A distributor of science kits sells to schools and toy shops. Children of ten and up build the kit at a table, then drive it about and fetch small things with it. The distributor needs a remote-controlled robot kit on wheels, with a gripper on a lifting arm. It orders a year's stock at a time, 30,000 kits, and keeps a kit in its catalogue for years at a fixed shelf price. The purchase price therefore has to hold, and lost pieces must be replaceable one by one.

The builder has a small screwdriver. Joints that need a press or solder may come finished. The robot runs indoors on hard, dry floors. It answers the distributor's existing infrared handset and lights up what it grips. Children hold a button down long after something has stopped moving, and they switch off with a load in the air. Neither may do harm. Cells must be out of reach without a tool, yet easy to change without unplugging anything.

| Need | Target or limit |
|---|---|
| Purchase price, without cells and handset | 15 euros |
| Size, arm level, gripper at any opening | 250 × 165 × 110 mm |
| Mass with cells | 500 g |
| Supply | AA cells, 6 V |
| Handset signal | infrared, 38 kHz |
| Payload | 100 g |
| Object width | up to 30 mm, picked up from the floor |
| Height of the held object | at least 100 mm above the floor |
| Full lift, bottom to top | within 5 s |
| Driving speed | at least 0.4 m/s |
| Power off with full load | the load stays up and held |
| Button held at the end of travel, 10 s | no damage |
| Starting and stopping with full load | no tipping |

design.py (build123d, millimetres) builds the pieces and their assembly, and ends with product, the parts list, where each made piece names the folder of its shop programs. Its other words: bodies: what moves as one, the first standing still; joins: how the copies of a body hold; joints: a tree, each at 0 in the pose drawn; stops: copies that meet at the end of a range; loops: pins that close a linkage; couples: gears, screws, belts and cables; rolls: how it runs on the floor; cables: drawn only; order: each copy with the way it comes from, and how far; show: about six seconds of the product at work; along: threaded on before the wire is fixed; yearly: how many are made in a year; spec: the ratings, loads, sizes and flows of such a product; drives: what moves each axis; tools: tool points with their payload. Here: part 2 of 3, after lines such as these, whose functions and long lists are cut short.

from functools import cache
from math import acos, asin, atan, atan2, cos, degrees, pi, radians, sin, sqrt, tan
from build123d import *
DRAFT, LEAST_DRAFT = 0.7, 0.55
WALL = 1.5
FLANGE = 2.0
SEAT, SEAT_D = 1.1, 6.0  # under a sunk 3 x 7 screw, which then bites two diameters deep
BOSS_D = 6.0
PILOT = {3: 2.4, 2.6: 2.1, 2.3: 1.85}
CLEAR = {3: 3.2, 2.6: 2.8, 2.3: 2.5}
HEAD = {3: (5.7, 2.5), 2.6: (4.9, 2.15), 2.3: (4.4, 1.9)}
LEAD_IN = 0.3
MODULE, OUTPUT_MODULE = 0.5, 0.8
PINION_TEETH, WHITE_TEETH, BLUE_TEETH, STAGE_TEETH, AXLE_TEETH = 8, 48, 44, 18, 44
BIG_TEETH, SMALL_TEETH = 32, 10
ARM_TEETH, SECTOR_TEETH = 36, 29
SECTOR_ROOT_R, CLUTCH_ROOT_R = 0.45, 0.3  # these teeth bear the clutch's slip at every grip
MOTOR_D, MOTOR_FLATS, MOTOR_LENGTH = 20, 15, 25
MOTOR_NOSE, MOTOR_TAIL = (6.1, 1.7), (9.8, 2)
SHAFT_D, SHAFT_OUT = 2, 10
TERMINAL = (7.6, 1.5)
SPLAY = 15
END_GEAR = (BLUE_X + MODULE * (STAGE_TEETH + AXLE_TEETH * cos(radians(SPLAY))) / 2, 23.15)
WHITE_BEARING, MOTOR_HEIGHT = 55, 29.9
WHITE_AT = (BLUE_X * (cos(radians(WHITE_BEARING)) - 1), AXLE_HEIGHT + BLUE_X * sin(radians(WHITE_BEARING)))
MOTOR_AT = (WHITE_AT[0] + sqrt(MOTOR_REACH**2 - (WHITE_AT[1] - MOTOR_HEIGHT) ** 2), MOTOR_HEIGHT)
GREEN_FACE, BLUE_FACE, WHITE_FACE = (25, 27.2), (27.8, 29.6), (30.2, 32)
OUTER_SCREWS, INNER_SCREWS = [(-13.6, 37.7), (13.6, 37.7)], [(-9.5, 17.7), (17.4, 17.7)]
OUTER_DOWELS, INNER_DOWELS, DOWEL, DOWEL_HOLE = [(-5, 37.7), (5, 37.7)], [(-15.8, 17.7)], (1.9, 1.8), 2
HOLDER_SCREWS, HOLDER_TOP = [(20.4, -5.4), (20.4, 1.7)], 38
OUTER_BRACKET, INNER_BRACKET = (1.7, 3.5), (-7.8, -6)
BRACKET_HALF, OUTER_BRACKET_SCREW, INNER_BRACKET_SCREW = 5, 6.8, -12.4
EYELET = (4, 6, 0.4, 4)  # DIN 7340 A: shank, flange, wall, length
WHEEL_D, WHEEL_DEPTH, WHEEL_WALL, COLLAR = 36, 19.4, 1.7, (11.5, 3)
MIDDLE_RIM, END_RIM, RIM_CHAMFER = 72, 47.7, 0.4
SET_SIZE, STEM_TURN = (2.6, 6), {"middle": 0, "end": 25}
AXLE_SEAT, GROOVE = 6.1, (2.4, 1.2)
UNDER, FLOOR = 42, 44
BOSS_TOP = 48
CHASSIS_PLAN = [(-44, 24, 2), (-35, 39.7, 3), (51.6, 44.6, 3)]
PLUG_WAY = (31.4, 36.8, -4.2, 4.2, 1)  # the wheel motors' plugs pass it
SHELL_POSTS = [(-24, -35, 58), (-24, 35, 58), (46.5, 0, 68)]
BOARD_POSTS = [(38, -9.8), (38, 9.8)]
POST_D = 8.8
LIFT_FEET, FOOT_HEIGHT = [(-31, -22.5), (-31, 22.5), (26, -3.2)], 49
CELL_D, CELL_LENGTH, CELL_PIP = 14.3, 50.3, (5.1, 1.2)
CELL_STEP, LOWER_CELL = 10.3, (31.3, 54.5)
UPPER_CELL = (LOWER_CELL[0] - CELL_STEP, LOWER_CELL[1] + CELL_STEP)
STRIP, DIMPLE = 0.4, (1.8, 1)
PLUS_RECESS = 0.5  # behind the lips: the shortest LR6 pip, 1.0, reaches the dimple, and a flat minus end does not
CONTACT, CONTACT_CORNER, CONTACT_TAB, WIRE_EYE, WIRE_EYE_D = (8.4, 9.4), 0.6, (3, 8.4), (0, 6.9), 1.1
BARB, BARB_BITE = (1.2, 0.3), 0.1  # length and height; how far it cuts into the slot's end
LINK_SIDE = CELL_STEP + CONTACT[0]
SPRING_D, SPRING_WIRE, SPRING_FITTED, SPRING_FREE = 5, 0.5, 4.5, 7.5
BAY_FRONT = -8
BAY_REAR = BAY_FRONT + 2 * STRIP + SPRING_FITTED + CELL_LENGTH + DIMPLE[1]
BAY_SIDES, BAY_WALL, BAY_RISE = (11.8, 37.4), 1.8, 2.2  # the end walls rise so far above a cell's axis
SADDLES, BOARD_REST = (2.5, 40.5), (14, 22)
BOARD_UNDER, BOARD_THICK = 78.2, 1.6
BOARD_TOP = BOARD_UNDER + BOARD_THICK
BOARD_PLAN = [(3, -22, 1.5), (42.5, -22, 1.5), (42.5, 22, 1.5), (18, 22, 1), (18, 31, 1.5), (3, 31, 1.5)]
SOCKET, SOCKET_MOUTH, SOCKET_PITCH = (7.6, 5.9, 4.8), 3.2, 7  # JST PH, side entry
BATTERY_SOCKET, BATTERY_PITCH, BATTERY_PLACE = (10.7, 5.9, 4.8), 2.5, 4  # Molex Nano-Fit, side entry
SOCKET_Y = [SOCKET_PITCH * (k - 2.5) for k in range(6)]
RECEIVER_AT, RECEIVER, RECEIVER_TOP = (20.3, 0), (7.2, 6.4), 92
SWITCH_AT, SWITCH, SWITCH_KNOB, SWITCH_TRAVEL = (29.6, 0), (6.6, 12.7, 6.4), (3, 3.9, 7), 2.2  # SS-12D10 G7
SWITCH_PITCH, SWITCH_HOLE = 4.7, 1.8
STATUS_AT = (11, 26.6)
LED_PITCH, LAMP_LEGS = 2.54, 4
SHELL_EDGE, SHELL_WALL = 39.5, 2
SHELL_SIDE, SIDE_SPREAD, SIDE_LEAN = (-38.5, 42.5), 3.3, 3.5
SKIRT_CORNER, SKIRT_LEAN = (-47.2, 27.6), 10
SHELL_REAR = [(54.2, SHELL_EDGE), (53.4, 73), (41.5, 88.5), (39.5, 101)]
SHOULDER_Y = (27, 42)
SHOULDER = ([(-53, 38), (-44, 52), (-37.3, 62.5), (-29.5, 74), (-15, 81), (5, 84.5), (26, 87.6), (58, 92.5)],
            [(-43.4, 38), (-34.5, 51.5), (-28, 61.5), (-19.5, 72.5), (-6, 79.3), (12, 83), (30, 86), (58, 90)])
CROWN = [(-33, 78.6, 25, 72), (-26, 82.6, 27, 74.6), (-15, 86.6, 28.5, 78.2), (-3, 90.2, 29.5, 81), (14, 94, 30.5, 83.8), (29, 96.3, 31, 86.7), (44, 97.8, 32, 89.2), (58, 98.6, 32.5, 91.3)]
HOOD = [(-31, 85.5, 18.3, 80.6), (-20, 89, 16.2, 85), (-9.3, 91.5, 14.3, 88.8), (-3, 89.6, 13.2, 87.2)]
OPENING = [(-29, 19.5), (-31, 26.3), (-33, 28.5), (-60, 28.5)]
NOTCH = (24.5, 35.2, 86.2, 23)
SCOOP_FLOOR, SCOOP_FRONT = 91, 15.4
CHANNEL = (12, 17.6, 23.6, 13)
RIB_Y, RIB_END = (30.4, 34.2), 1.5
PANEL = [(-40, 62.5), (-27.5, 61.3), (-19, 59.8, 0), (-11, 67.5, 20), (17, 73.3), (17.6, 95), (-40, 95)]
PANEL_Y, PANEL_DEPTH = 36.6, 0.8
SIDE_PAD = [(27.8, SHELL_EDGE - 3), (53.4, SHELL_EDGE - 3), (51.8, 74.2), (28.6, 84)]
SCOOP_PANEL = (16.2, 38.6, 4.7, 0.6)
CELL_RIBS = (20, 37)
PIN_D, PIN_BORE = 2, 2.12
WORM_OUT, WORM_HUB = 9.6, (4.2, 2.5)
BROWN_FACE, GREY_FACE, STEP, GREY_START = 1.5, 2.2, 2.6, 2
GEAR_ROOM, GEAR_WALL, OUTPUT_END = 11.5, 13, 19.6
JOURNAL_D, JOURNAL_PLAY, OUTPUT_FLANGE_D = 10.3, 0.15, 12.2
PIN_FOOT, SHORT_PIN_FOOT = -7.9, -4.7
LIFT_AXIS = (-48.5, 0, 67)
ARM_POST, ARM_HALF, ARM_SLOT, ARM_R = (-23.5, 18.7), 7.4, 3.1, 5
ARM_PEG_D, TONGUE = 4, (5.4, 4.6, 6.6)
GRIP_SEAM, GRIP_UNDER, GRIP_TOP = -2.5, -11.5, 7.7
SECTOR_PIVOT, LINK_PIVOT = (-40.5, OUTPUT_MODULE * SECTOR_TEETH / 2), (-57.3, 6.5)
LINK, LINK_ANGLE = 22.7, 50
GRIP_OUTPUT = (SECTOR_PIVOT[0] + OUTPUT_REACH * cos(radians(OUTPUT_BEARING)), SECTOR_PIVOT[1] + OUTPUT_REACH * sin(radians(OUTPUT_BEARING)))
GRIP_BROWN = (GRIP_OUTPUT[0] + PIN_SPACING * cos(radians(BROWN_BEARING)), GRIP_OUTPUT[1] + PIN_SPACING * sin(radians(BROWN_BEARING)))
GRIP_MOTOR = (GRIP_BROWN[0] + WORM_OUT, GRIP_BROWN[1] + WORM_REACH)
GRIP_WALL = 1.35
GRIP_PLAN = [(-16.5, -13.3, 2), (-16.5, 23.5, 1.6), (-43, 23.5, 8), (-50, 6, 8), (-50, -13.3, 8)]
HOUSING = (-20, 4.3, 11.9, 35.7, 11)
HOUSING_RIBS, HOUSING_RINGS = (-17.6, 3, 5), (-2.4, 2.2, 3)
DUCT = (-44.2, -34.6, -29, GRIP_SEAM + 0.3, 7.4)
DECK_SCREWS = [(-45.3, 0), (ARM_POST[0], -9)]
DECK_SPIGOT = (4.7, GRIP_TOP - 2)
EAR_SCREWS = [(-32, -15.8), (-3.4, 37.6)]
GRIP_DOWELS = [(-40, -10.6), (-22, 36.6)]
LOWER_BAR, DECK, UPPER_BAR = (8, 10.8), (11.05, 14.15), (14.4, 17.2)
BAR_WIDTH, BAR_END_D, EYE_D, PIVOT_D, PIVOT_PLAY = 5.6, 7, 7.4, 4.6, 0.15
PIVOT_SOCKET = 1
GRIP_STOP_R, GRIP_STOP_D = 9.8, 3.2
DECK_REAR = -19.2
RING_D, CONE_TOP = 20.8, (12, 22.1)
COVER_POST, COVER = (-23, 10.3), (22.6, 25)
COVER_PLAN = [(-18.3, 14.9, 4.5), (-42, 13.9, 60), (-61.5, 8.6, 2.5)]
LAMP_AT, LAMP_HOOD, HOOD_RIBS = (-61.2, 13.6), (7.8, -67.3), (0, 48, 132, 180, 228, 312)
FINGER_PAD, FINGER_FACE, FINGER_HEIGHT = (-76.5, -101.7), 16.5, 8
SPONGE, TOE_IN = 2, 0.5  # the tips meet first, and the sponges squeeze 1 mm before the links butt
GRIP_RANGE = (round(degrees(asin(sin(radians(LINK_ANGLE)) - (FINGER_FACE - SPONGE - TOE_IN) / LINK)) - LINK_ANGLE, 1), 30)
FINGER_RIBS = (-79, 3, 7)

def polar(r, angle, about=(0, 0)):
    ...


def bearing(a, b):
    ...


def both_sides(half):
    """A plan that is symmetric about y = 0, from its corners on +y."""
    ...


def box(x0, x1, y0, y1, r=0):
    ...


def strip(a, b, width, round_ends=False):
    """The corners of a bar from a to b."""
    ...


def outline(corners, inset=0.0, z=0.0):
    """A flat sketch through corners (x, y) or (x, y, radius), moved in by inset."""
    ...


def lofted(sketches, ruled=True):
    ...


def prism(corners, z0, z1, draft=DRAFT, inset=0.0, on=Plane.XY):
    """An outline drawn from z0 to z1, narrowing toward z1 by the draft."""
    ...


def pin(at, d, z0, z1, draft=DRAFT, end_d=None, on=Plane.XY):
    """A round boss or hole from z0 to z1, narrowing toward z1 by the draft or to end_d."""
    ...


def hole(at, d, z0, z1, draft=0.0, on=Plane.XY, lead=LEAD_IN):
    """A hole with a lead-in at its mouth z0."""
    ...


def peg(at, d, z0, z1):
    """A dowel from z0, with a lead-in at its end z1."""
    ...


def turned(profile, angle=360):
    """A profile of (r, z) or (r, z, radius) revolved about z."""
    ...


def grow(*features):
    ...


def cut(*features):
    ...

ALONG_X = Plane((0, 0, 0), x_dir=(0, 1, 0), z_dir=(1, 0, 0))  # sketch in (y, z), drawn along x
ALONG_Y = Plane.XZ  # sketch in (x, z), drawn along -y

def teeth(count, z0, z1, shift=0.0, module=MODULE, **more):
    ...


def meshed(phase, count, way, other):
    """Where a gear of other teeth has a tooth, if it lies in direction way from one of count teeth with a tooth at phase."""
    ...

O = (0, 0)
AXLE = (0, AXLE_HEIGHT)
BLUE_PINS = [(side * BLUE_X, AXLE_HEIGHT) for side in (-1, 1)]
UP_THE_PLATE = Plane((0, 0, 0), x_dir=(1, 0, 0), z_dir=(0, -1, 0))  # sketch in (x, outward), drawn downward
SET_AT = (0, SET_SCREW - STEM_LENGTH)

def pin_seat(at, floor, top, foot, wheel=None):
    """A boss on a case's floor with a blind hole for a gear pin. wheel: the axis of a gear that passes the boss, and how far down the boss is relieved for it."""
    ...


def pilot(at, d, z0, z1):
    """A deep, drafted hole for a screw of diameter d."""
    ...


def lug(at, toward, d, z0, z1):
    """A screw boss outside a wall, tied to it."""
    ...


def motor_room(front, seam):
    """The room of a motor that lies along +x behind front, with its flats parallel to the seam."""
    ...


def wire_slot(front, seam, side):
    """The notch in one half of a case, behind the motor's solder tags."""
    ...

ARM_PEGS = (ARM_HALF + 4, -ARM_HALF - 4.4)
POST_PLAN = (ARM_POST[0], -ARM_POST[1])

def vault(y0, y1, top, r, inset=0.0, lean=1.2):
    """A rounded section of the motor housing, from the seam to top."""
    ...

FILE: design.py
def neck(top, inset=0.0):
    x0, _, _, y1, _ = HOUSING
    way = 1 if top > GRIP_SEAM else -1
    rows = ((x0 + 1 + inset, y1 - 0.4, top - way * 0.2, 6.6), (x0 - 4.6, y1 - 0.6, top - way * 0.2, 6.4), (-40.5, 29.2, top - way * 2.8, 5))
    form = lofted([ALONG_X * outline(vault(15, y, z, (0, r), inset), inset, x) for x, y, z, r in rows])
    return form & prism(box(-39.7, 0, 0, 40), GRIP_SEAM, top + way, 3, inset)


def grip_room(side):
    top, barrel_top = (GRIP_TOP, HOUSING[4]) if side > 0 else (GRIP_UNDER, GRIP_UNDER)
    x0, x1, y0, y1, _ = HOUSING
    room = prism(GRIP_PLAN, GRIP_SEAM, top - side * GRIP_WALL, inset=GRIP_WALL) + neck(top, GRIP_WALL)
    inner = vault(y0 + GRIP_WALL, y1 - 2, barrel_top - side * (2 if side > 0 else GRIP_WALL), (5.5, 9) if side > 0 else (2, 5))
    return room + (prism(inner, x0, x1, 0, on=ALONG_X) & prism(box(x0 + GRIP_WALL, x1 - GRIP_WALL, 0, 40), GRIP_SEAM, barrel_top))


def grip_half(side):
    """What the gripper's base and top share: gear case, neck and ribbed motor housing on one side of the seam."""
    top, barrel_top = (GRIP_TOP, HOUSING[4]) if side > 0 else (GRIP_UNDER, GRIP_UNDER)
    x0, x1, y0, y1, _ = HOUSING
    corners = (7, 11) if side > 0 else (3, 5)
    barrel = prism(vault(y0, y1, barrel_top, corners), x0 - 1, x1 + 1, 0, on=ALONG_X) & prism(box(x0, x1, 0, 40), GRIP_SEAM, barrel_top, 1)
    # The base's grooves begin beyond the motor's edge, and leave 1.1 of wall
    bands = [(HOUSING_RIBS, (y1 - 11, 40)), (HOUSING_RIBS, (13.5, 20)), (HOUSING_RINGS, (13.5, y1 - 4))] if side > 0 else [(HOUSING_RIBS, (y1 - 3.6, 40))]
    core = prism(vault(y0 - 0.9, y1, barrel_top, corners, 0.9), x0 - 1, x1 + 1, 0, 0.9, ALONG_X)
    grooves = [prism(box(first + k * pitch - 0.55, first + k * pitch + 0.55, *band), GRIP_SEAM, barrel_top + side, -LEAST_DRAFT) - core for (first, pitch, count), band in bands for k in range(count)]
    grow(prism(GRIP_PLAN, GRIP_SEAM, top), neck(top), barrel.cut(*grooves))
    cut(grip_room(side))
    x, y = GRIP_MOTOR
    floor = top - side * GRIP_WALL
    grow(prism(box(x - 1.45, x - 0.12, y - 5.5, y + 11.2), floor + side * 0.2, GRIP_SEAM, LEAST_DRAFT) & neck(top, 0.4))
    grow(prism(box(x + 14, x + 15.2, y0 + 0.5, y1 - 1), barrel_top, GRIP_SEAM, LEAST_DRAFT) & prism(vault(y0, y1, barrel_top, corners, 1), x0, x1, 0, 1, ALONG_X))
    grow(pin(GRIP_DOWELS[0], 4, GRIP_SEAM, floor, -DRAFT), lug(GRIP_DOWELS[1], -90, 4, GRIP_SEAM, GRIP_SEAM + side * (2.4 if side > 0 else 4)))


def grip_openings(side):
    cut(*motor_room(GRIP_MOTOR, GRIP_SEAM))
    cut(wire_slot(GRIP_MOTOR, GRIP_SEAM, side))


def ear(z0, z1, draft=DRAFT):
    """The lug that takes a peg of the arm link."""
    x, y = POST_PLAN
    return prism([(x - 4.6, -11.5), (x - 4.6, y - 4.7, 4.5), (x + 4.6, y - 4.7, 4.5), (x + 4.6, -11.5)], z0, z1, draft)


def ear_lugs(end):
    return [lug(at, toward, 5.2, GRIP_SEAM, end) for at, toward in zip(EAR_SCREWS, (90, -90))]


DECK_SCREW_SEAT = -3.9


@cache
def make_gripper_base():
    floor = GRIP_UNDER + GRIP_WALL
    with BuildPart() as part:
        grip_half(-1)
        grow(*(pin(at, 8.4, floor, GRIP_SEAM, LEAST_DRAFT) for at in DECK_SCREWS))
        grow(*ear_lugs(GRIP_UNDER + 1), ear(-ARM_HALF - 0.1, -ARM_HALF - 3))
        pin_seat(GRIP_BROWN, floor, GRIP_SEAM - BROWN_FACE - 0.1, GRIP_SEAM + SHORT_PIN_FOOT - 0.1)
        pin_seat(GRIP_OUTPUT, floor, GRIP_SEAM + GREY_START - 0.1, GRIP_SEAM + PIN_FOOT - 0.1, (GRIP_BROWN, GRIP_SEAM - BROWN_FACE - 0.5))
        grip_openings(-1)
        cut(*(pin(at, HEAD[3][0] + 0.5, GRIP_UNDER, DECK_SCREW_SEAT, LEAST_DRAFT) for at in DECK_SCREWS), *(pin(at, CLEAR[3], DECK_SCREW_SEAT, GRIP_SEAM, 0) for at in DECK_SCREWS))
        cut(*(pilot(at, 2.3, GRIP_SEAM, GRIP_UNDER + 2.2) for at in EAR_SCREWS), hole(POST_PLAN, ARM_PEG_D + 0.15, -ARM_HALF - 0.1, -ARM_HALF - 3))
        cut(*(hole(at, DOWEL_HOLE, GRIP_SEAM, GRIP_SEAM - 3) for at in GRIP_DOWELS))
    return part.part


def duct_bore():
    x0, x1, end, z0, z1 = DUCT
    return prism(box(x0, x1, z0, z1, 2), -end, 14.2, 1, 1.2, ALONG_Y)


def duct_notches():
    """The duct's mouth is parted into an upper and a lower lip: widely in front, by a slit behind."""
    x0, x1, end, z0, z1 = DUCT
    middle = (z0 + z1) / 2
    return [prism(box(a, b, middle - half, middle + half), -end, -end - deep, 1, on=ALONG_Y) for a, b, half, deep in ((x0 - 0.3, x0 + 2, 2.4, 9), (x1 - 2, x1 + 0.3, 0.6, 3))]


@cache
def make_gripper_top():
    ceiling, hood = GRIP_TOP - GRIP_WALL, GRIP_SEAM + GEAR_WALL
    x0, x1, end, z0, z1 = DUCT
    with BuildPart() as part:
        grip_half(1)
        grow(pin(GRIP_OUTPUT, 20.2, GRIP_TOP - 0.5, hood), pin(GRIP_BROWN, 9.4, GRIP_TOP - 0.5, hood))
        cut(pin(GRIP_OUTPUT, 17.5, ceiling - 0.5, GRIP_SEAM + GEAR_ROOM), pin(GRIP_BROWN, 7, ceiling - 0.5, GRIP_SEAM + GREY_START + 3 * STEP))
        cut(hole(GRIP_BROWN, PIN_D + 0.02, GRIP_SEAM + GREY_START + 3 * STEP, GRIP_SEAM + SHORT_PIN_FOOT + 16.1), hole(GRIP_OUTPUT, JOURNAL_D + JOURNAL_PLAY, GRIP_SEAM + GEAR_ROOM, hood))
        grow(prism([(x0, z0, 1.6), (x1, z0, 1.6), (x1 - 0.12, z1, 2), (x0 + 0.12, z1, 2)], 12.2, -end, 0, on=ALONG_Y))
        cut(duct_bore(), *duct_notches(), *(prism(box(x0, x1, y - 0.35, y + 0.35), z1, z1 - 0.35, 0) for y in (-22.4, -24.2, -26)))
        grow(pin(DECK_SCREWS[0], BOSS_D + 1, ceiling, GRIP_SEAM), pin(DECK_SCREWS[1], BOSS_D + 1, ceiling, TONGUE[1] / 2))
        grow(*ear_lugs(GRIP_SEAM + FLANGE), *(peg(at, DOWEL[0], GRIP_SEAM, GRIP_SEAM - 2.7) for at in GRIP_DOWELS))
        grow(ear(ARM_HALF + 0.1, ARM_HALF + 3.1), Pos(*POST_PLAN) * turned([(0, ARM_HALF + 3), (4.4, ARM_HALF + 3), (2.7, ARM_HALF + 4), (2.6, ARM_HALF + 5.8, 1.6), (0, ARM_HALF + 5.8)]))
        cut(prism(box(ARM_POST[0] - 2.72, ARM_POST[0] + 2.72, -14, -11.6), GRIP_SEAM, TONGUE[1] / 2, LEAST_DRAFT, -0.05))
        grip_openings(1)
        cut(*(pin(at, CLEAR[3], GRIP_TOP, GRIP_SEAM, -LEAST_DRAFT) for at in DECK_SCREWS), *(pin(at, CLEAR[2.3], GRIP_SEAM, GRIP_SEAM + 2, 0) for at in EAR_SCREWS))
        cut(*(pin(at, HEAD[2.3][0] + 0.4, GRIP_SEAM + 2, GRIP_TOP + 3, -DRAFT) for at in EAR_SCREWS), hole(POST_PLAN, ARM_PEG_D + 0.14, ARM_HALF + 0.1, ARM_PEGS[0] + 0.2, LEAST_DRAFT))
        cut(pin(DECK_SCREWS[1], BOSS_D + 0.2, GRIP_TOP, hood + 1, 0), *(hole(at, DECK_SPIGOT[0] + 0.1, GRIP_TOP, DECK_SPIGOT[1] - 0.1) for at in DECK_SCREWS))
    return part.part


def mirrored(at, side):
    return at[0], side * at[1]


LAMP_SEAT_D, LAMP_CATCH = 5.96, (LAMP_AT[0] - 1.1, 2.54, 0.6)


def lamp_bore():
    """The lamp's seat, which is narrower behind the catch, and the slot for its legs."""
    (x, z), (face, r, half) = LAMP_AT, LAMP_CATCH
    seat = pin((0, z), LAMP_SEAT_D, x, LAMP_HOOD[1], 0, on=ALONG_X) - prism(box(face, x, -half, half), z + r, z + 5, 0)
    return [seat, prism(box(-1.7, 1.7, z - 0.6, z + 0.6), x, -58.5, 0, on=ALONG_X)]


def lamp_hood():
    """A tongue between two slits snaps over the lamp's flange; the leads are laid in through a slit underneath."""
    (x, z), (face, r, half), front = LAMP_AT, LAMP_CATCH, LAMP_HOOD[1]
    outside = LAMP_HOOD[0] / 2
    rib = prism([(outside - 0.2, -0.75), (outside + 0.3, -0.2), (outside + 0.3, 0.2), (outside - 0.2, 0.75)], x - 0.4, front, 0, on=ALONG_X)
    grow(*(Pos(0, 0, z) * Rot(angle, 0, 0) * rib for angle in HOOD_RIBS))
    cut(*lamp_bore(), prism(box(face, x, -half - 1, half + 1), z + 2, z + 5, 0))
    cut(*(prism(box(front + 1, face, side * half, side * (half + 1)), z + 2, z + 5, 0) for side in (-1, 1)))
    cut(prism(box(front, LAMP_WINDOW[0], -0.65, 0.65), z - 5, z, 0))
    grow(prism([(face, z + r), (face, z + 3.2), (face - 2.8, z + 3.2)], -half, half, 0, on=ALONG_Y))


COVER_BOSS, COVER_SEAT = (4.7, COVER[0] - 5), COVER[0] - 6.4
LAMP_WINDOW = (-59.7, -51.5, 1.8)


def cover_screw_well():
    """The way of the cover's screw, which is open toward the output gear's hole."""
    mouth = polar(3, bearing(COVER_POST, GRIP_OUTPUT), COVER_POST)
    return pin(COVER_POST, HEAD[2.3][0] + 0.5, DECK[0], COVER_SEAT, LEAST_DRAFT) + prism(strip(COVER_POST, mouth, 3.4), DECK[0], COVER_SEAT, LEAST_DRAFT)


@cache
def make_deck():
    z0, z1 = DECK
    pivots = [mirrored(at, side) for at in (SECTOR_PIVOT, LINK_PIVOT) for side in (-1, 1)]
    posts = [mirrored(COVER_POST, side) for side in (-1, 1)]
    with BuildPart() as part:
        grow(prism([(DECK_REAR, -11.2, 2), (DECK_REAR, 11.4, 2), (-44, 11.4), (-52, 6.5), (-60.5, 6.5), (-60.5, -6.5), (-52, -6.5), (-44, -11.2)], z0, z1, 0))
        grow(*(pin(at, d, z0, z1, 0) for at, d in zip(pivots, (23.8, 23.8, BAR_END_D + 0.2, BAR_END_D + 0.2))))
        grow(*(pin(at, 7.4, z0, z1, 0) for at in posts), *(pin(at, 7.4, z1, COVER[0], 1) for at in posts))
        grow(*(pin(at, BOSS_D - 0.2, z0, GRIP_TOP) for at in DECK_SCREWS), *(pin(at, DECK_SPIGOT[0], GRIP_TOP, DECK_SPIGOT[1], 0) for at in DECK_SCREWS))
        grow(pin((0, LAMP_AT[1]), LAMP_HOOD[0], LAMP_AT[0] + 1.1, LAMP_HOOD[1], 0, on=ALONG_X))
        cut(*(pin(at, BAR_END_D + 0.5, a, b, 0) for at in pivots[2:] for a, b in ((z1, z1 + 5), (z0, z0 - 5))))
        cut(prism(box(*LAMP_WINDOW[:2], -LAMP_WINDOW[2], LAMP_WINDOW[2], 0.5), z0, z1, 0))
        lamp_hood()
        stop = polar(GRIP_STOP_R, 180 - LINK_ANGLE - GRIP_RANGE[1] - degrees(asin((BAR_WIDTH + GRIP_STOP_D) / 2 / GRIP_STOP_R)), SECTOR_PIVOT)
        grow(*(pin(mirrored(stop, side), GRIP_STOP_D, z0, LOWER_BAR[0] + 0.2, 0) for side in (-1, 1)))  # the open grip's stops
        cut(*(hole(at, PIVOT_D + PIVOT_PLAY, z0, z1) for at in pivots), pin(GRIP_OUTPUT, JOURNAL_D + 0.7, z0, COVER[0], -DRAFT))
        cut(*(pilot(at, 3, DECK_SPIGOT[1], z1 - 0.9) for at in DECK_SCREWS), *(hole(at, COVER_BOSS[0] + 0.15, COVER[0], COVER_BOSS[1], LEAST_DRAFT) for at in posts))
        cut(cover_screw_well(), pin(COVER_POST, CLEAR[2.3], COVER_SEAT, COVER_BOSS[1], 0))
    return part.part


@cache
def make_gripper_cover():
    z0, z1 = COVER
    plan = both_sides(COVER_PLAN)
    posts = [mirrored(COVER_POST, side) for side in (-1, 1)]
    with BuildPart() as part:
        loft([outline(plan, inset, z) for inset, z in ((0, z0), (0.1, z0 + 1.1), (0.6, z1 - 0.5), (1.5, z1))], ruled=True)
        grow(prism(box(-55.5, -41, -0.85, 0.85, 0.6), z1, z1 + 0.6, 20))
        cut(*(turned(box(1.9, 2.9, z1 - 0.4, z1)).moved(Pos(*at)) for at in posts), *(prism(box(x - 2, x + 2, y - 0.45, y + 0.45), z1, z1 - 0.4, 0) for x, y in posts))
        grow(*(pin(at, COVER_BOSS[0], z0, COVER_BOSS[1], LEAST_DRAFT) for at in posts))  # the right one takes a screw, the left one is a dowel
        cut(*(pilot(at, 2.3, COVER_BOSS[1], z0 + 1.1) for at in posts))
    return part.part


# Links lie along x, from the inner pivot to the outer one.
TIP = (LINK, 0)
WELL_FLOOR, BOSS_LENGTH, PIVOT_SEAT = 1.5, 5.5, UPPER_BAR[1] - 0.5
MIDDLE = (DECK[0] + DECK[1]) / 2


def bar(z0, z1, start=3.8):
    """A link from face z0 to its outer face z1, which has a sunk panel."""
    grow(prism(strip(O, TIP, BAR_WIDTH), z0, z1, 0), pin(O, BAR_END_D, z0, z1, 0), pin(TIP, EYE_D, z0, z1, 0))
    cut(prism(box(start, LINK - 4.6, -1.5, 1.5, 0.6), z1, z1 + (0.5 if z0 > z1 else -0.5), 0))


def screw_well(z0, z1):
    """A raised ring round a sunk screw at the outer pivot."""
    way = 1 if z1 > z0 else -1
    grow(pin(TIP, EYE_D, z1, z1 + way * 0.4, 0))
    cut(pin(TIP, HEAD[2.3][0] + 0.6, z0 + way * WELL_FLOOR, z1 + way * 0.4, 0), pin(TIP, CLEAR[2.3], z0, z1, 0))


def pivot_post(at, z0, z1, depth):
    """A pivot from a bar's face z0 to the other bar at z1, with the pilot for the screw that joins them."""
    way = 1 if z1 > z0 else -1
    grow(peg(at, PIVOT_D, z0, z1))
    cut(pin(at, PILOT[2.3] + 0.05, z1, z1 - way * depth, LEAST_DRAFT))


def pivot_socket():
    """The inner pivot's post enters the upper bar and centres it."""
    cut(pin(O, PIVOT_D + 0.04, UPPER_BAR[0], UPPER_BAR[0] + PIVOT_SOCKET, 0), pin(O, CLEAR[2.3], *UPPER_BAR, 0))


@cache
def make_link_bar():
    with BuildPart() as part:
        bar(*UPPER_BAR)
        screw_well(*UPPER_BAR)
        pivot_socket()
        cut(pin(O, HEAD[2.3][0] + 0.5, PIVOT_SEAT, UPPER_BAR[1], 0))
    return part.part


@cache
def make_post_bar():
    with BuildPart() as part:
        bar(*LOWER_BAR[::-1])
        grow(pin(TIP, 5.4, LOWER_BAR[0], LOWER_BAR[0] - BOSS_LENGTH + 0.8, 1.5))
        pivot_post(O, LOWER_BAR[1], UPPER_BAR[0] + PIVOT_SOCKET, 6.3)
        pivot_post(TIP, LOWER_BAR[1], UPPER_BAR[0], 9.6)
    return part.part


@cache
def make_well_bar():
    """The lower half of the right sector link, whose outer screw comes from below."""
    with BuildPart() as part:
        bar(*LOWER_BAR[::-1])
        screw_well(*LOWER_BAR[::-1])
        pivot_post(O, LOWER_BAR[1], UPPER_BAR[0] + PIVOT_SOCKET, 6.3)
    return part.part


def sector_link(phase, sector):
    z0, z1 = UPPER_BAR
    d, top = CONE_TOP
    bar(z0, z1, 11.5)
    teeth(SECTOR_TEETH, z0, z1, module=OUTPUT_MODULE, phase=phase, sector=sector, root_r=SECTOR_ROOT_R)
    grow(pin(O, RING_D, z1, top, end_d=d))
    cone = turned([(RING_D / 2 - 0.8, z1), (d / 2 - 0.8, top), (12, top), (12, z1)])
    cut(*(prism(strip(polar(6.6, 45 * k), polar(11, 45 * k), 1.9), z1 + 0.4, top, 0) & cone for k in range(8)))
    cut(turned([(4.3, z0), (8.9, z0), (8.8, z1 - 0.9), (5.4, top - 1.9), (4.4, top - 1.9)]))
    cut(pin(O, 6, top, PIVOT_SEAT, 1))
    pivot_socket()


LEFT_TOOTH = 90 - (180 + LINK_ANGLE)
RIGHT_TOOTH = -LEFT_TOOTH + 180 / SECTOR_TEETH


@cache
def make_left_sector_link():
    with BuildPart() as part:
        sector_link(LEFT_TOOTH, (LEFT_TOOTH - 52, LEFT_TOOTH + 64))
        screw_well(*UPPER_BAR)
    return part.part


@cache
def make_right_sector_link():
    with BuildPart() as part:
        sector_link(RIGHT_TOOTH, (RIGHT_TOOTH - 70, RIGHT_TOOTH + 104))
        grow(pin(TIP, 4.9, UPPER_BAR[1], UPPER_BAR[1] + BOSS_LENGTH + 1, 2))
        pivot_post(TIP, UPPER_BAR[0], LOWER_BAR[1], 11.5)
    return part.part


# A finger lies about its front pivot, symmetric about z = 0, and grips toward +y.
FINGER_AT = polar(LINK, 180 + LINK_ANGLE, mirrored(LINK_PIVOT, -1))
FINGER_HEEL = (SECTOR_PIVOT[0] - LINK_PIVOT[0], LINK_PIVOT[1] - SECTOR_PIVOT[1])
PAD_X, PAD_Y = [x - FINGER_AT[0] for x in FINGER_PAD], -FINGER_FACE - FINGER_AT[1]
PAD = Pos(sum(PAD_X) / 2, PAD_Y + TOE_IN / 2) * Rot(0, 0, -degrees(atan(TOE_IN / (PAD_X[0] - PAD_X[1])))) * Rot(-90, 0, 0)


@cache
def make_finger():
    half, high = (DECK[1] - DECK[0]) / 2, FINGER_HEIGHT / 2
    back = lambda x: -3.5 + (PAD_Y - 1.1) * x / PAD_X[1]
    first, pitch, count = FINGER_RIBS
    with BuildPart() as part:
        grow(prism(strip(O, FINGER_HEEL, BAR_END_D, True), -half, half, 0))
        grow(prism([(0, -3.5), (0, 3.4), (PAD_X[0], PAD_Y - 1), (PAD_X[1], PAD_Y - 1), (PAD_X[1], back(PAD_X[1]), 1.5)], -half, half, 0))
        for way in (1, -1):
            grow(prism([(PAD_X[0], PAD_Y - 1.9), (PAD_X[0], PAD_Y), (PAD_X[1], PAD_Y + TOE_IN), (PAD_X[1], PAD_Y - 1.9 + TOE_IN)], 0, way * high, LEAST_DRAFT))
            for k in range(count):
                x = first - FINGER_AT[0] - k * pitch
                shape = prism([(back(x) + 0.5, 0), (PAD_Y - 1, 0), (PAD_Y - 1, way * high), (back(x) + 0.7, way * high, 2)], x - 1, x + 1, 0, on=ALONG_X)
                grow(shape & prism(box(x - 0.7, x + 0.7, -8, PAD_Y), 0, way * (high + 1), 3))
        cut(*(pin(at, PIVOT_D + PIVOT_PLAY, -half, half, 0) for at in (O, FINGER_HEEL)))
        panel = [polar(reach, bearing(O, FINGER_HEEL)) for reach in (5.6, 11.6)]
        cut(*(prism(strip(*panel, 3.6), way * half, way * (half - 0.3), 0) for way in (1, -1)))
    return part.part


SPONGE_SIZE, SPONGE_CORNER = (PAD_X[0] - PAD_X[1] - 0.8, FINGER_HEIGHT - 0.6), 0.5


@cache
def make_sponge():
    with BuildPart() as part:
        with BuildSketch():
            RectangleRounded(*SPONGE_SIZE, SPONGE_CORNER)
        extrude(amount=SPONGE)
    return part.part


# ---------------------------------------------------------------- shell

def side_wall(x, z):
    return SHELL_SIDE[1] + (x - SHELL_SIDE[0]) * tan(radians(SIDE_SPREAD)) - (z - SHELL_EDGE) * tan(radians(SIDE_LEAN))


def shoulder_line(y, inset=0.0):
    """The shoulder's profile at y, moved in by inset."""
    f = (abs(y) - SHOULDER_Y[0]) / (SHOULDER_Y[1] - SHOULDER_Y[0])
    points = [Vector(a[0] + f * (b[0] - a[0]), y, a[1] + f * (b[1] - a[1])) for a, b in zip(*SHOULDER)]
    ways = [(points[min(k + 1, len(points) - 1)] - points[max(k - 1, 0)]).normalized() for k in range(len(points))]
    return Edge.make_spline([p + Vector(w.Z, 0, -w.X) * inset * (1 + 0.15 * w.Z) for p, w in zip(points, ways)], parameters=[0, 16, 28, 42, 57, 76, 96, 126])


def shoulders(inset=0.0):
    def section(y):
        line = shoulder_line(y, inset)
        corners = [line @ 1, Vector(60, y, 30), Vector((line @ 0).X, y, 30), line @ 0]
        return Wire([line, *(Edge.make_line(a, b) for a, b in zip(corners, corners[1:]))])
    return [Solid.make_loft([section(side * 22), section(side * 51)], True) for side in (-1, 1)]


def arched(rows, inset=0.0, flank=0.0, ruled=False):
    """A loft through arches (x, top, half width, height there), which flare by flank below their ends."""
    def section(x, top, half, z):
        ends = [Vector(x, side * (half - inset * 0.4 * bool(flank)), z - inset * 1.1) for side in (1, -1)]
        corners = [ends[1], *([ends[1] + Vector(0, -flank, -1.1 * flank), ends[0] + Vector(0, flank, -1.1 * flank)] if flank else [Vector(x, -half, 31), Vector(x, half, 31)]), ends[0]]
        return Wire([Edge.make_three_point_arc(ends[0], (x, 0, top - inset * 1.03), ends[1]), *(Edge.make_line(a, b) for a, b in zip(corners, corners[1:]))])
    return Solid.make_loft([section(*row) for row in rows], ruled)


def shell_walls(inset=0.0, low=SHELL_EDGE):
    """The room between the side walls, the front skirts and the rear."""
    def plan(z):
        lean = (z - SHELL_EDGE) * tan(radians(SKIRT_LEAN))
        way = bearing(SKIRT_CORNER, SHELL_SIDE)
        nose = polar(-16, way, (SKIRT_CORNER[0] + lean, SKIRT_CORNER[1]))
        reach = (side_wall(nose[0], z) - nose[1]) / (sin(radians(way)) - cos(radians(way)) * tan(radians(SIDE_SPREAD)))
        return outline(both_sides([nose, polar(reach, way, nose), (62, side_wall(62, z))]), inset, z)
    rear = prism([(-70, 20), (SHELL_REAR[0][0] + 0.6, 20), *SHELL_REAR[1:], (-70, 101)], -60, 60, 0, inset, ALONG_Y)
    return lofted([plan(low), plan(100)]) & rear


def notches(inset=0.0):
    x, y, z, slope = NOTCH
    floor = lambda at: z - (at - x) * tan(radians(slope)) - inset * 1.1
    wedge = prism([(x - 10, floor(x - 10)), (62, floor(62)), (62, 105), (x - 10, 105)], -60, 60, 0, on=ALONG_Y)
    return [wedge & prism(box(x - 4, 70, side * (y - inset), side * 70), 68, 106, -2) for side in (-1, 1)]


def scoop(inset=0.0):
    plan = lambda grown: [(SCOOP_FRONT - 0.5 * grown, -9 - grown, 7 + 0.5 * grown), (50, -9 - grown), (50, 9 + grown), (SCOOP_FRONT - 0.5 * grown, 9 + grown, 7 + 0.5 * grown)]
    return lofted([outline(plan(grown), -inset, z) for grown, z in ((0, SCOOP_FLOOR - inset), (3, SCOOP_FLOOR + 1.5 - inset), (4, SCOOP_FLOOR + 1.7 - inset), (9, SCOOP_FLOOR + 8))])


def shell_form(inset=0.0, low=SHELL_EDGE):
    hood = inset and inset - 0.3
    form = arched(CROWN, inset).fuse(*shoulders(inset), arched(HOOD[:3], hood, 6))
    form = form.fuse(arched(HOOD[2:], hood, 6, True))
    return (form & shell_walls(inset, low)).cut(*notches(inset), scoop(inset * 0.8))


def crown_height(x, y):
    a, b = next((a, b) for a, b in zip(CROWN, CROWN[1:]) if x <= b[0])
    _, top, half, z = (u + (v - u) * (x - a[0]) / (b[0] - a[0]) for u, v in zip(a, b))
    r = (half**2 + (top - z) ** 2) / (2 * (top - z))
    return top - r + sqrt(r * r - y * y)


def channel(side):
    """A stepped, sunk band along each side of the crown."""
    x0, y0, y1, count = CHANNEL
    pitch, steps = (SHELL_REAR[-1][0] + 1 - x0) / count, [(0, 0.1)]
    steps += [(pitch * (k + f), depth) for k in range(count) for f, depth in ((0.3, 0.85), (1, 0.4))] + [(pitch * count + 3, 0.85)]
    section = lambda y: ALONG_Y * outline([(x0 + x, crown_height(x0 + x, y) - depth) for x, depth in steps] + [(x0 + steps[-1][0], 103), (x0 - 1, 103)], 0, -side * y)
    return lofted([section(y0), section(y1)])


def shoulder_rib(y):
    line = shoulder_line(y)
    points = [line @ (k / 200) for k in range(201)]
    points = [p for p in points if p.Z > 70.5 and p.X < RIB_END]
    sections = []
    for k in range(7):
        p = points[round(k * (len(points) - 1) / 6)]
        high = 1.7 - 0.08 * k if k else -0.3
        sections.append(ALONG_X * outline([(y - 1.7, p.Z - 1.4), (y + 1.7, p.Z - 1.4), (y + 0.45, p.Z + high), (y - 0.45, p.Z + high)], 0, p.X))
    return lofted(sections, False)


def on_side(corners, side, out, inset=0.0):
    """A sketch (x, z) laid on a side wall, out from it."""
    flat = outline([c[:2] for c in corners], inset).outer_wire().order_edges()
    return Face(Wire.make_polygon([(p.X, side * (side_wall(p.X, p.Y) + out), p.Y) for p in (e @ 0 for e in flat)]))


def side_pad(side):
    """The raised pad at the rear of a side wall; it runs down to the shell's edge."""
    pad = lofted([on_side(SIDE_PAD, side, -0.5, -0.3), on_side(SIDE_PAD, side, 1.4, 1.6)])
    return pad & prism(box(0, 70, -60, 60), SHELL_EDGE, 100, 0)


def notch_block(side):
    x, y, z, slope = NOTCH
    floor = Plane((x, 0, z), x_dir=(cos(radians(slope)), 0, -sin(radians(slope))), z_dir=(sin(radians(slope)), 0, cos(radians(slope))))
    return prism(box(2.5, 27, side * (y - 2.5), side * 42.3), -0.3, 1.2, 45, on=floor)


def shoulder_panel(side):
    """The sunk panel that wraps over the shoulder's edge."""
    sunk = shoulders(PANEL_DEPTH)[side > 0] & shell_walls(PANEL_DEPTH)
    return lofted([ALONG_Y * outline(PANEL, inset, -side * y) for y, inset in ((PANEL_Y, 3.2), (47, -3.2))]) - sunk


@cache
def shell_outside():
    form = shell_form()
    form = form.cut(*(feature(side) for side in (-1, 1) for feature in (channel, shoulder_panel)))
    x0, x1, half, deep = SCOOP_PANEL
    form = form.cut(prism(box(x0, x1, -half, half, 1), SCOOP_FLOOR - deep, SCOOP_FLOOR + 0.3, -20))
    louvres = [prism(box(x - 3, x, -26, 26), z - 4.2, z, 3) for x, z in ((48, 83.4), (51.4, 79))]
    return form.fuse(*(shoulder_rib(side * y) for side in (-1, 1) for y in RIB_Y), *(feature(side) for side in (-1, 1) for feature in (side_pad, notch_block)), *louvres)


def cell_rib(x, side):
    """Its slanted edge keeps both cells of a bay in their saddles."""
    (y0, z0), (y1, z1), r = UPPER_CELL, LOWER_CELL, CELL_D / 2 + 0.3
    corner, low = (y0 + r * tan(pi / 8), z0 + r), (y1 + r, z1 + r * tan(pi / 8))
    edge = [(BOARD_PLAN[2][1], corner[1]), corner, low, (50, low[1]), (50, 95), (BOARD_PLAN[2][1], 95)]
    return prism([(side * y, z) for y, z in edge], x - 2, x + 2, 0, on=ALONG_X) & prism(box(x - 0.45, x + 0.45, side * (BOARD_PLAN[2][1] + 0.9), side * 50), z1, 95, -0.52)


def shell_fittings():
    """Screw bosses and the ribs that keep the cells in their bays."""
    bosses = [pin((x, y), BOSS_D, z, z + 22, -DRAFT) - hole((x, y), PILOT[3] + 0.05, z, z + 9.6, LEAST_DRAFT) for x, y, z in SHELL_POSTS]
    return bosses + [cell_rib(x, side) for x in CELL_RIBS for side in (-1, 1)]


@cache
def shell_inside():
    """The room under the shell and its front opening."""
    return shell_form(SHELL_WALL, SHELL_EDGE - 2).cut(*shell_fittings()).fuse(prism(both_sides(OPENING), SHELL_EDGE - 1, 95, LEAST_DRAFT, -0.35))

def shell_windows():
    (x, y), (sx, sy) = RECEIVER_AT, SWITCH_AT
    return [prism(box(x - RECEIVER[0] / 2, x + RECEIVER[0] / 2, y - RECEIVER[1] / 2, y + RECEIVER[1] / 2), SCOOP_FLOOR - 2.5, SCOOP_FLOOR + 1, 0, -0.4),
            prism(box(sx - 2.4, sx + 2.4, sy - 3.8, sy + 3.8), SCOOP_FLOOR - 2.5, SCOOP_FLOOR + 1, 0), pin(STATUS_AT, 5.5, 80, 92, -1)]


@cache
def make_shell():
    with BuildPart() as part:
        add(shell_outside())
        cut(shell_inside())
        cut(*shell_windows())
    return part.part


# ---------------------------------------------------------------- chassis

SIDES = {"left": Location(), "right": Rot(0, 0, 180)}
DRIVE = Location(Plane.XZ)


def end_axle_frame(end):
    """The frame of the front (-1) or rear (1) axle of the left drive, on the floor under its gear."""
    return Pos(end * END_GEAR[0], -END_GEAR[1], 0) * Rot(0, 0, end * SPLAY) * DRIVE


def drive_screws():
    """Where the left drive's screws enter the chassis from below."""
    return [(x, -out) for x, out in OUTER_SCREWS + INNER_SCREWS] + bracket_screws(INNER_BRACKET_SCREW)


def bracket_screws(along):
    return [tuple((end_axle_frame(end) * Pos(0, 0, along)).position)[:2] for end in (-1, 1)]


def on_both_drives(places):
    return [(s * x, s * y) for s in (1, -1) for x, y in places]


def drive_locators():
    """Under the chassis: dowels for the left drive's plates, and for each of its brackets a pocket of low ribs, which sets the orange gear's mesh."""
    def rib(x0, x1, t0, t1):
        corners = box(x0, x1, t0, t1)
        return UP_THE_PLATE * lofted([outline(corners, inset, low - UNDER) for inset, low in ((0, 0), (0, 0.9), (LEAD_IN, 1.2))])
    near, far = BRACKET_HALF + 0.05, BRACKET_HALF + 1.25
    spans = [(1, (1.7, 9)), (-1, (2, 9)), (1, (-15, -6)), (-1, (-15.4, -12))]
    ribs = [end_axle_frame(end) * rib(side * end * near, side * end * far, *span) for end in (-1, 1) for side, span in spans]
    stops = [end_axle_frame(end) * rib(-2.5, 2.5, *span) for end in (-1, 1) for span in ((OUTER_BRACKET[0] - 1.2, OUTER_BRACKET[0]), (INNER_BRACKET[1], INNER_BRACKET[1] + 1.2))]
    return ribs + stops + [peg((x, -out), DOWEL[0], UNDER, UNDER - DOWEL[1]) for x, out in OUTER_DOWELS + INNER_DOWELS]


LINK_CENTRE = tuple((a + b) / 2 for a, b in zip(LOWER_CELL, UPPER_CELL))


def contact_slots(side):
    """One slot for the link contact at the rear, one for each end contact at the front, and the ways of the springs and pips between the lips."""
    slot = lambda x0, x1, y, half, z: prism(box(x0, x1, side * y - half, side * y + half), z, BOARD_UNDER, -0.52)
    gap, barbs = STRIP + 0.25, BARB[1] - BARB_BITE - 0.02
    link = slot(BAY_REAR - gap, BAY_REAR, LINK_CENTRE[0], LINK_SIDE / 2 + barbs, LINK_CENTRE[1] - LINK_SIDE / 2 - BARB[1])
    ends = [slot(BAY_FRONT, BAY_FRONT + gap, y, CONTACT[0] / 2 + barbs, z - CONTACT[1] / 2) for y, z in (LOWER_CELL, UPPER_CELL)]
    return [link, *ends, *(slot(BAY_FRONT + 0.3, BAY_REAR - 0.3, y, CELL_PIP[0] / 2 + 0.4, z - CONTACT[0] / 2 + 0.6) for y, z in (LOWER_CELL, UPPER_CELL))]


def contact_ribs(side):
    """Crush ribs behind the lips, which press each contact against the back of its slot."""
    def pair(wall, facing, y, half, floor):
        section = [(wall + facing * out, floor + up) for out, up in ((STRIP - 0.03, 0), (STRIP + 0.4, 0), (STRIP + 0.4, 4), (STRIP - 0.03, 2.8))]
        return [prism(section, -side * (y + k * (half - 0.9)), -side * (y + k * (half - 0.3)), 0, on=ALONG_Y) for k in (-1, 1)]
    ends = [rib for y, z in (LOWER_CELL, UPPER_CELL) for rib in pair(BAY_FRONT, 1, y, CONTACT[0] / 2, z - CONTACT[1] / 2)]
    return ends + pair(BAY_REAR, -1, LINK_CENTRE[0], LINK_SIDE / 2, LINK_CENTRE[1] - LINK_SIDE / 2 - BARB[1])


def cell_seat(side, y, z):
    """The trough that a cell needs in the saddles."""
    r, low = CELL_D / 2 + 0.15, z - CELL_D / 2
    return prism([(side * y + k * (r + lean), at, corner) for k, lean, at, corner in ((-1, 0.4, 80, 0), (-1, -0.1, low, r - 0.1), (1, -0.1, low, r - 0.1), (1, 0.4, 80, 0))], BAY_FRONT, BAY_REAR, 0, on=ALONG_X)


def bay(side):
    """Two stepped end walls, an inner wall that also props the board, and two saddles; the outer side is open to the fingers."""
    (y0, y1), lip = BAY_SIDES, STRIP + DIMPLE[1] + PLUS_RECESS
    x0, x1, step = BAY_FRONT - BAY_WALL, BAY_REAR + BAY_WALL, LOWER_CELL[0] - CONTACT[0] / 2
    block = lambda a, b, c, d, z0, z1, draft: prism(box(a, b, side * c, side * d), z0, z1, draft)
    walls = block(x0, x1, y0, y1, FLOOR, BOARD_UNDER, 0.52) - block(BAY_FRONT + lip + 0.1, BAY_REAR - lip - 0.1, y0 + BAY_WALL, y1 + 1, FLOOR, BOARD_UNDER, -0.52)
    tops = [block(a, b, y0 - 1, y1 + 1, UPPER_CELL[1] + BAY_RISE, BOARD_UNDER, -0.52) for a, b in ((x0 - 1, BOARD_REST[0]), (BOARD_REST[1], x1 + 1))]
    steps = [block(a, b, c, y1 + 1, LOWER_CELL[1] + BAY_RISE, BOARD_UNDER, -0.52) for a, b, c in ((x0 - 1, x1 + 1, step), (BAY_REAR - 2 * lip, BAY_REAR - 0.3, UPPER_CELL[0]))]
    walls = walls.cut(*tops, *steps, *contact_slots(side))
    saddles = [block(x - 0.8, x + 0.8, y0 + 1, y1 - 1, FLOOR, UPPER_CELL[1] - 3, 0.52).cut(cell_seat(side, *LOWER_CELL), cell_seat(side, *UPPER_CELL)) for x in SADDLES]
    return walls.fuse(*saddles, *contact_ribs(side))


def post_wells():
    """The hollows of the tall posts, open below."""
    return [pin((x, y), HEAD[3][0] + 0.5, z - FLANGE, UNDER, -LEAST_DRAFT) for x, y, z in SHELL_POSTS] + [pin(at, 3.6, BOARD_UNDER - 11.2, UNDER, -LEAST_DRAFT) for at in BOARD_POSTS]


@cache
def make_chassis():
    plan = both_sides(CHASSIS_PLAN)
    screws, holders, brackets = map(on_both_drives, (drive_screws(), HOLDER_SCREWS, bracket_screws(OUTER_BRACKET_SCREW)))
    blind = [(x, y) for x, y in screws if x > BAY_FRONT - BOSS_D and abs(y) < UPPER_CELL[0]]  # under the bays' walls
    with BuildPart() as part:
        grow(prism(plan, UNDER, FLOOR + 1.2))
        cut(prism(plan, FLOOR + 1.2, FLOOR, 0, WALL))
        grow(*(bay(side) for side in (-1, 1)))
        grow(*(pin(at, BOSS_D, FLOOR, BOSS_TOP + 1.6 * (at in blind)) for at in screws), *(pin(at, BOSS_D + 0.4, FLOOR, FOOT_HEIGHT) for at in LIFT_FEET))
        grow(*(pin((x, y), POST_D, z, FLOOR, -LEAST_DRAFT) for x, y, z in SHELL_POSTS), *(pin(at, BOSS_D + 0.4, BOARD_UNDER, FLOOR, -LEAST_DRAFT) for at in BOARD_POSTS))
        grow(*(pin(at, BOSS_D, UNDER, HOLDER_TOP) for at in holders))
        grow(*(turn * rib for turn in SIDES.values() for rib in drive_locators()))
        grow(*(prism(box(s * (MOTOR_AT[0] - 4), s * (MOTOR_AT[0] + 4), -s * 1.5, -s * 2.7), UNDER, MOTOR_AT[1] + MOTOR_D / 2 + 0.1, 0) for s in (1, -1)))
        cut(*(pilot(at, 3, UNDER, BOSS_TOP + 0.6 * (at in blind)) for at in screws), *(pilot(at, 3, FOOT_HEIGHT, UNDER) for at in LIFT_FEET))
        cut(*(pilot(at, 3, HOLDER_TOP, FLOOR) for at in holders), *(pin(at, CLEAR[3], UNDER, FLOOR, 0) for at in brackets), *(pin(at, SEAT_D, UNDER + SEAT, FLOOR, 0) for at in brackets))
        cut(*(turn * prism(box(WHITE_AT[0] - 7, WHITE_AT[0] + 7, -WHITE_FACE[1] - 0.5, -WHITE_FACE[0] + 2.4), UNDER, FLOOR, 0) for turn in SIDES.values()))
        cut(*post_wells(), *(pilot(at, 3, BOARD_UNDER, BOARD_UNDER - 10) for at in BOARD_POSTS))
        cut(*(pin((x, y), CLEAR[3], z, z - FLANGE, 0) for x, y, z in SHELL_POSTS), prism(box(*PLUG_WAY), UNDER, FLOOR, 0))
    return part.part


# ---------------------------------------------------------------- contacts and board

def barbed_edge(half_length, out, places):
    """The corners along a contact's edge at x = out, going up, with a barb at each place."""
    long, high = BARB
    return [(out, -half_length, CONTACT_CORNER), *(corner for y in places for corner in ((out, y - long / 2, 0.2), (out + high, y, 0.2), (out, y + long / 2, 0.2)))]


def link_outline():
    """Square, so that it fits the other bay after a quarter turn."""
    edge = barbed_edge(LINK_SIDE / 2, LINK_SIDE / 2, (-6.5, 6.5))
    return [(x * c - y * s, x * s + y * c, r) for c, s in ((1, 0), (0, 1), (-1, 0), (0, -1)) for x, y, r in edge]


def end_outline():
    """Upright, with a solder tab on top."""
    (wide, high), (tab, top) = CONTACT, CONTACT_TAB
    return both_ways([*barbed_edge(high / 2, wide / 2, (-2.6, 0.4)), (wide / 2, high / 2, CONTACT_CORNER), (tab / 2, high / 2, 0.4), (tab / 2, top, 1.2)])


def both_ways(half):
    """An outline that is symmetric about x = 0, from its corners on +x."""
    return [*half, *((-x, y, r) for x, y, r in reversed(half))]


def contact(corners, dimples, holes=()):
    d, h = DIMPLE
    with BuildPart() as part:
        extrude(outline(corners), amount=STRIP, dir=(0, 0, 1))
        grow(*(pin(at, d + 2 * h, STRIP, STRIP + h, end_d=d) for at in dimples))
        cut(*(pin(at, d + 2 * h, 0, h, end_d=d) for at in dimples), *(pin(at, WIRE_EYE_D, 0, STRIP, 0) for at in holes))
    return part.part


LINK_CONTACT, END_CONTACT = (link_outline(), [(k * CELL_STEP / 2, k * CELL_STEP / 2) for k in (-1, 1)]), (end_outline(), [O], [WIRE_EYE])


@cache
def make_link_contact():
    return contact(*LINK_CONTACT)


@cache
def make_end_contact():
    return contact(*END_CONTACT)


@cache
def make_contact_spring():
    with BuildPart() as part:
        grow(pin(O, SPRING_D, 0, SPRING_FITTED, 0))
        cut(pin(O, SPRING_D - 2 * SPRING_WIRE, 0, SPRING_FITTED, 0))
    return part.part


@cache
def make_circuit_board():
    with BuildPart() as part:
        extrude(outline(BOARD_PLAN), amount=BOARD_THICK, dir=(0, 0, 1))
        cut(*(pin(at, CLEAR[3], 0, BOARD_THICK, 0) for at in BOARD_POSTS))
        cut(*(pin((SOCKET_MOUTH + 3.2, SOCKET_Y[BATTERY_PLACE - 1] + side * BATTERY_PITCH / 2), 1.7, 0, BOARD_THICK, 0) for side in (-1, 1)))  # the battery socket's pegs
        cut(*(pin((SWITCH_AT[0], SWITCH_AT[1] + k * SWITCH_PITCH), SWITCH_HOLE, 0, BOARD_THICK, 0) for k in (-1, 0, 1)))
    return part.part


# ---------------------------------------------------------------- bought parts

@cache
def make_screw(d, length):
    head, high = HEAD[d]
    with BuildPart() as part:
        grow(turned([(0, -length), (0.1 * d, -length), (d / 2, 0.8 * d - length), (d / 2, 0), (head / 2, 0), (head / 2, 0.58 * high), (head / 3, high), (0, high)]))
        cut(*(prism(box(-a, a, -b, b), high, high * 0.4, 8) for a, b in ((0.55 * d, 0.12 * d), (0.12 * d, 0.55 * d))))
    return part.part


@cache
def make_motor():
    """Flats square to y; its two solder tags stand at the rear, on +x, with the suppression capacitor between them."""
    with BuildPart() as part:
        grow(pin(O, MOTOR_D, -MOTOR_LENGTH, 0, 0) & prism(box(-11, 11, -MOTOR_FLATS / 2, MOTOR_FLATS / 2), -MOTOR_LENGTH, 0, 0))
        grow(pin(O, MOTOR_NOSE[0], 0, MOTOR_NOSE[1], 0), pin(O, MOTOR_TAIL[0], -MOTOR_LENGTH, -MOTOR_LENGTH - MOTOR_TAIL[1], 0))
        grow(*(prism(box(TERMINAL[0] - 0.8, TERMINAL[0] + 0.8, y - 0.15, y + 0.15), -MOTOR_LENGTH, -MOTOR_LENGTH - TERMINAL[1], 0) for y in (-1, 1)))
        grow(prism(box(TERMINAL[0] - 0.6, TERMINAL[0] + 0.6, -0.9, 0.9), -MOTOR_LENGTH, -MOTOR_LENGTH - 0.9, 0))
        cut(pin(O, SHAFT_D + 0.06, MOTOR_NOSE[1], -MOTOR_LENGTH - 1.1, 0))
    return part.part


@cache
def make_motor_shaft():
    with BuildPart() as part:
        grow(turned([(0, -MOTOR_LENGTH - 1), (SHAFT_D / 2, -MOTOR_LENGTH - 1), (SHAFT_D / 2, SHAFT_OUT - 0.2), (SHAFT_D / 2 - 0.2, SHAFT_OUT), (0, SHAFT_OUT)]))
    return part.part


@cache
def make_gear_pin(length):
    with BuildPart() as part:
        grow(turned([(0, 0), (0.8, 0), (1, 0.2), (1, length - 0.2), (0.8, length), (0, length)]))
    return part.part


@cache
def make_eyelet():
    d, flange, thick, length = EYELET
    with BuildPart() as part:
        grow(turned([(d / 2 - thick, -thick), (flange / 2, -thick), (flange / 2, 0), (d / 2, 0), (d / 2, length), (d / 2 - thick, length)]))
    return part.part


@cache
def make_washer():
    with BuildPart() as part:
        grow(turned(box(2.15, 4.5, 0, 0.8)))
    return part.part


@cache
def make_cell():
    r, top = CELL_D / 2, CELL_LENGTH - CELL_PIP[1]
    with BuildPart() as part:
        grow(turned([(0, 0), (r - 0.4, 0), (r, 0.5), (r, top - 0.5), (r - 0.4, top), (CELL_PIP[0] / 2, top), (CELL_PIP[0] / 2, CELL_LENGTH), (0, CELL_LENGTH)]))
    return part.part


@cache
def make_led(legs):
    with BuildPart() as part:
        grow(turned([(0, 0), (2.9, 0), (2.9, 1), (2.5, 1), (2.5, 8.6, 2.45), (0, 8.6)]))
        grow(*(prism(box(x - 0.25, x + 0.25, -0.25, 0.25), 0, -legs, 0) for x in (-LED_PITCH / 2, LED_PITCH / 2) if legs))
    return part.part


@cache
def make_receiver():
    """A shielded receiver that looks up, on a spacer over its three legs."""
    (a, b), top = RECEIVER, RECEIVER_TOP - BOARD_TOP
    with BuildPart() as part:
        grow(prism(box(-a / 2, a / 2, -b / 2, b / 2, 0.4), top - 3.6, top, 0), prism(box(a / 2 - 2.6, a / 2, -b / 2, b / 2), 0, top - 3.6, 0))
        cut(pin(O, 5, top, top - 0.6, 0))
        grow(turned([(0, top - 0.6), (2, top - 0.6), (2, top + 1.2, 1.7), (0, top + 1.2)]))
    return part.part


@cache
def make_switch():
    (a, b, h), (across, along, _) = SWITCH, SWITCH_KNOB
    with BuildPart() as part:
        grow(prism(box(-a / 2, a / 2, -b / 2, b / 2), 0, h, 0))
        cut(prism(box(-across / 2 - 0.05, across / 2 + 0.05, -(along + SWITCH_TRAVEL) / 2, (along + SWITCH_TRAVEL) / 2), h - 2, h, 0))
    return part.part


@cache
def make_switch_knob():
    across, along, high = SWITCH_KNOB
    with BuildPart() as part:
        grow(prism(box(-across / 2, across / 2, -along / 2, along / 2), SWITCH[2] - 1.95, SWITCH[2] + high, 0))
    return part.part


PLUG = [(-2.25, 0.7), (2.25, 0.7), (2.25, 4.1), (0.9, 4.1), (0.9, 4.8), (-0.9, 4.8), (-0.9, 4.1), (-2.25, 4.1)]
PLUG_IN, PLUG_OUT, BATTERY_PLUG_OUT = 4.6, 2.2, 5


@cache
def make_socket(size=SOCKET):
    """Its mouth is at x = 0 and faces -x; contacts and locks are left undrawn"""
    deep, wide, high = size
    with BuildPart() as part:
        grow(prism(box(0, deep, -wide / 2, wide / 2), 0, high, 0))
        cut(prism(PLUG, 0, PLUG_IN, 0, on=ALONG_X))
    return part.part


@cache
def make_plug(grip=PLUG_OUT):
    with BuildPart() as part:
        grow(prism(PLUG, -grip, PLUG_IN, 0, -0.01, ALONG_X))
    return part.part


# ---------------------------------------------------------------- where the pieces stand

def at(place, z=0.0, turn=0.0):
    return Pos(place[0], place[1], z) * Rot(0, 0, turn)


FLIP = Rot(180, 0, 0)
LIFT, GRIP = Pos(*LIFT_AXIS) * DRIVE, Pos(*LIFT_AXIS)
DRIVES = [turn * DRIVE for turn in SIDES.values()]
END_FRAMES = [turn * end_axle_frame(end) for turn in SIDES.values() for end in (-1, 1)]  # left front, left rear, right rear, right front
AXLE_FRAMES = [frame * at(AXLE) for frame in DRIVES + END_FRAMES]
AXLE_KINDS = ["middle"] * 2 + ["end"] * 4
RIMS = [frame * Pos(0, 0, MIDDLE_RIM if kind == "middle" else END_RIM) for frame, kind in zip(AXLE_FRAMES, AXLE_KINDS)]
WHEEL_SIDES = (1, -1, 1, 1, -1, -1)
WHEELS = [rim * at(O, -WHEEL_DEPTH, side * STEM_TURN[kind]) for rim, side, kind in zip(RIMS, WHEEL_SIDES, AXLE_KINDS)]
SET_SCREWS = [wheel * Location(Plane((0, GROOVE[0] / 2 + SET_SIZE[1], SET_AT[1]), z_dir=(0, 1, 0))) for wheel in WHEELS]  # their tips bear in the axles' grooves

BLUE_PHASE = meshed(0, AXLE_TEETH, 0, STAGE_TEETH)
WHITE_PHASE = meshed(BLUE_PHASE, BLUE_TEETH, WHITE_BEARING, STAGE_TEETH)
PINION_PHASE = meshed(WHITE_PHASE, WHITE_TEETH, bearing(WHITE_AT, MOTOR_AT), PINION_TEETH)
BLUES = [frame * at(place, 0, BLUE_PHASE) for frame in DRIVES for place in BLUE_PINS]


def worm_train(frame, output, brown, motor, phase):
    """The places of a worm gearbox's parts, each gear turned into mesh with the one before."""
    way, side = bearing(output, brown), 1 if motor[1] > brown[1] else -1
    second = meshed(phase, BIG_TEETH, way, SMALL_TEETH)
    first = meshed(second, BIG_TEETH, way + 180, SMALL_TEETH)
    helical = meshed(first, BIG_TEETH, way, SMALL_TEETH)
    shaft = frame * Location(Plane((*motor, 0), x_dir=(0, 1, 0), z_dir=(-1, 0, 0)))
    worm_turn = 90 + 90 * side - side * BIG_TEETH * (helical - 90 * side)
    return {"output": frame * at(output, 0, phase), "second": frame * at(brown, GREY_START + STEP, second), "first": frame * at(output, GREY_START, first),
            "brown": frame * at(brown, 0, helical), "motor": shaft, "worm": shaft * at(O, WORM_OUT, worm_turn), "side": side,
            "pins": [frame * at(output, PIN_FOOT), frame * at(brown, PIN_FOOT if side < 0 else SHORT_PIN_FOOT)]}


RIGHT_TURN = 180 - LINK_ANGLE
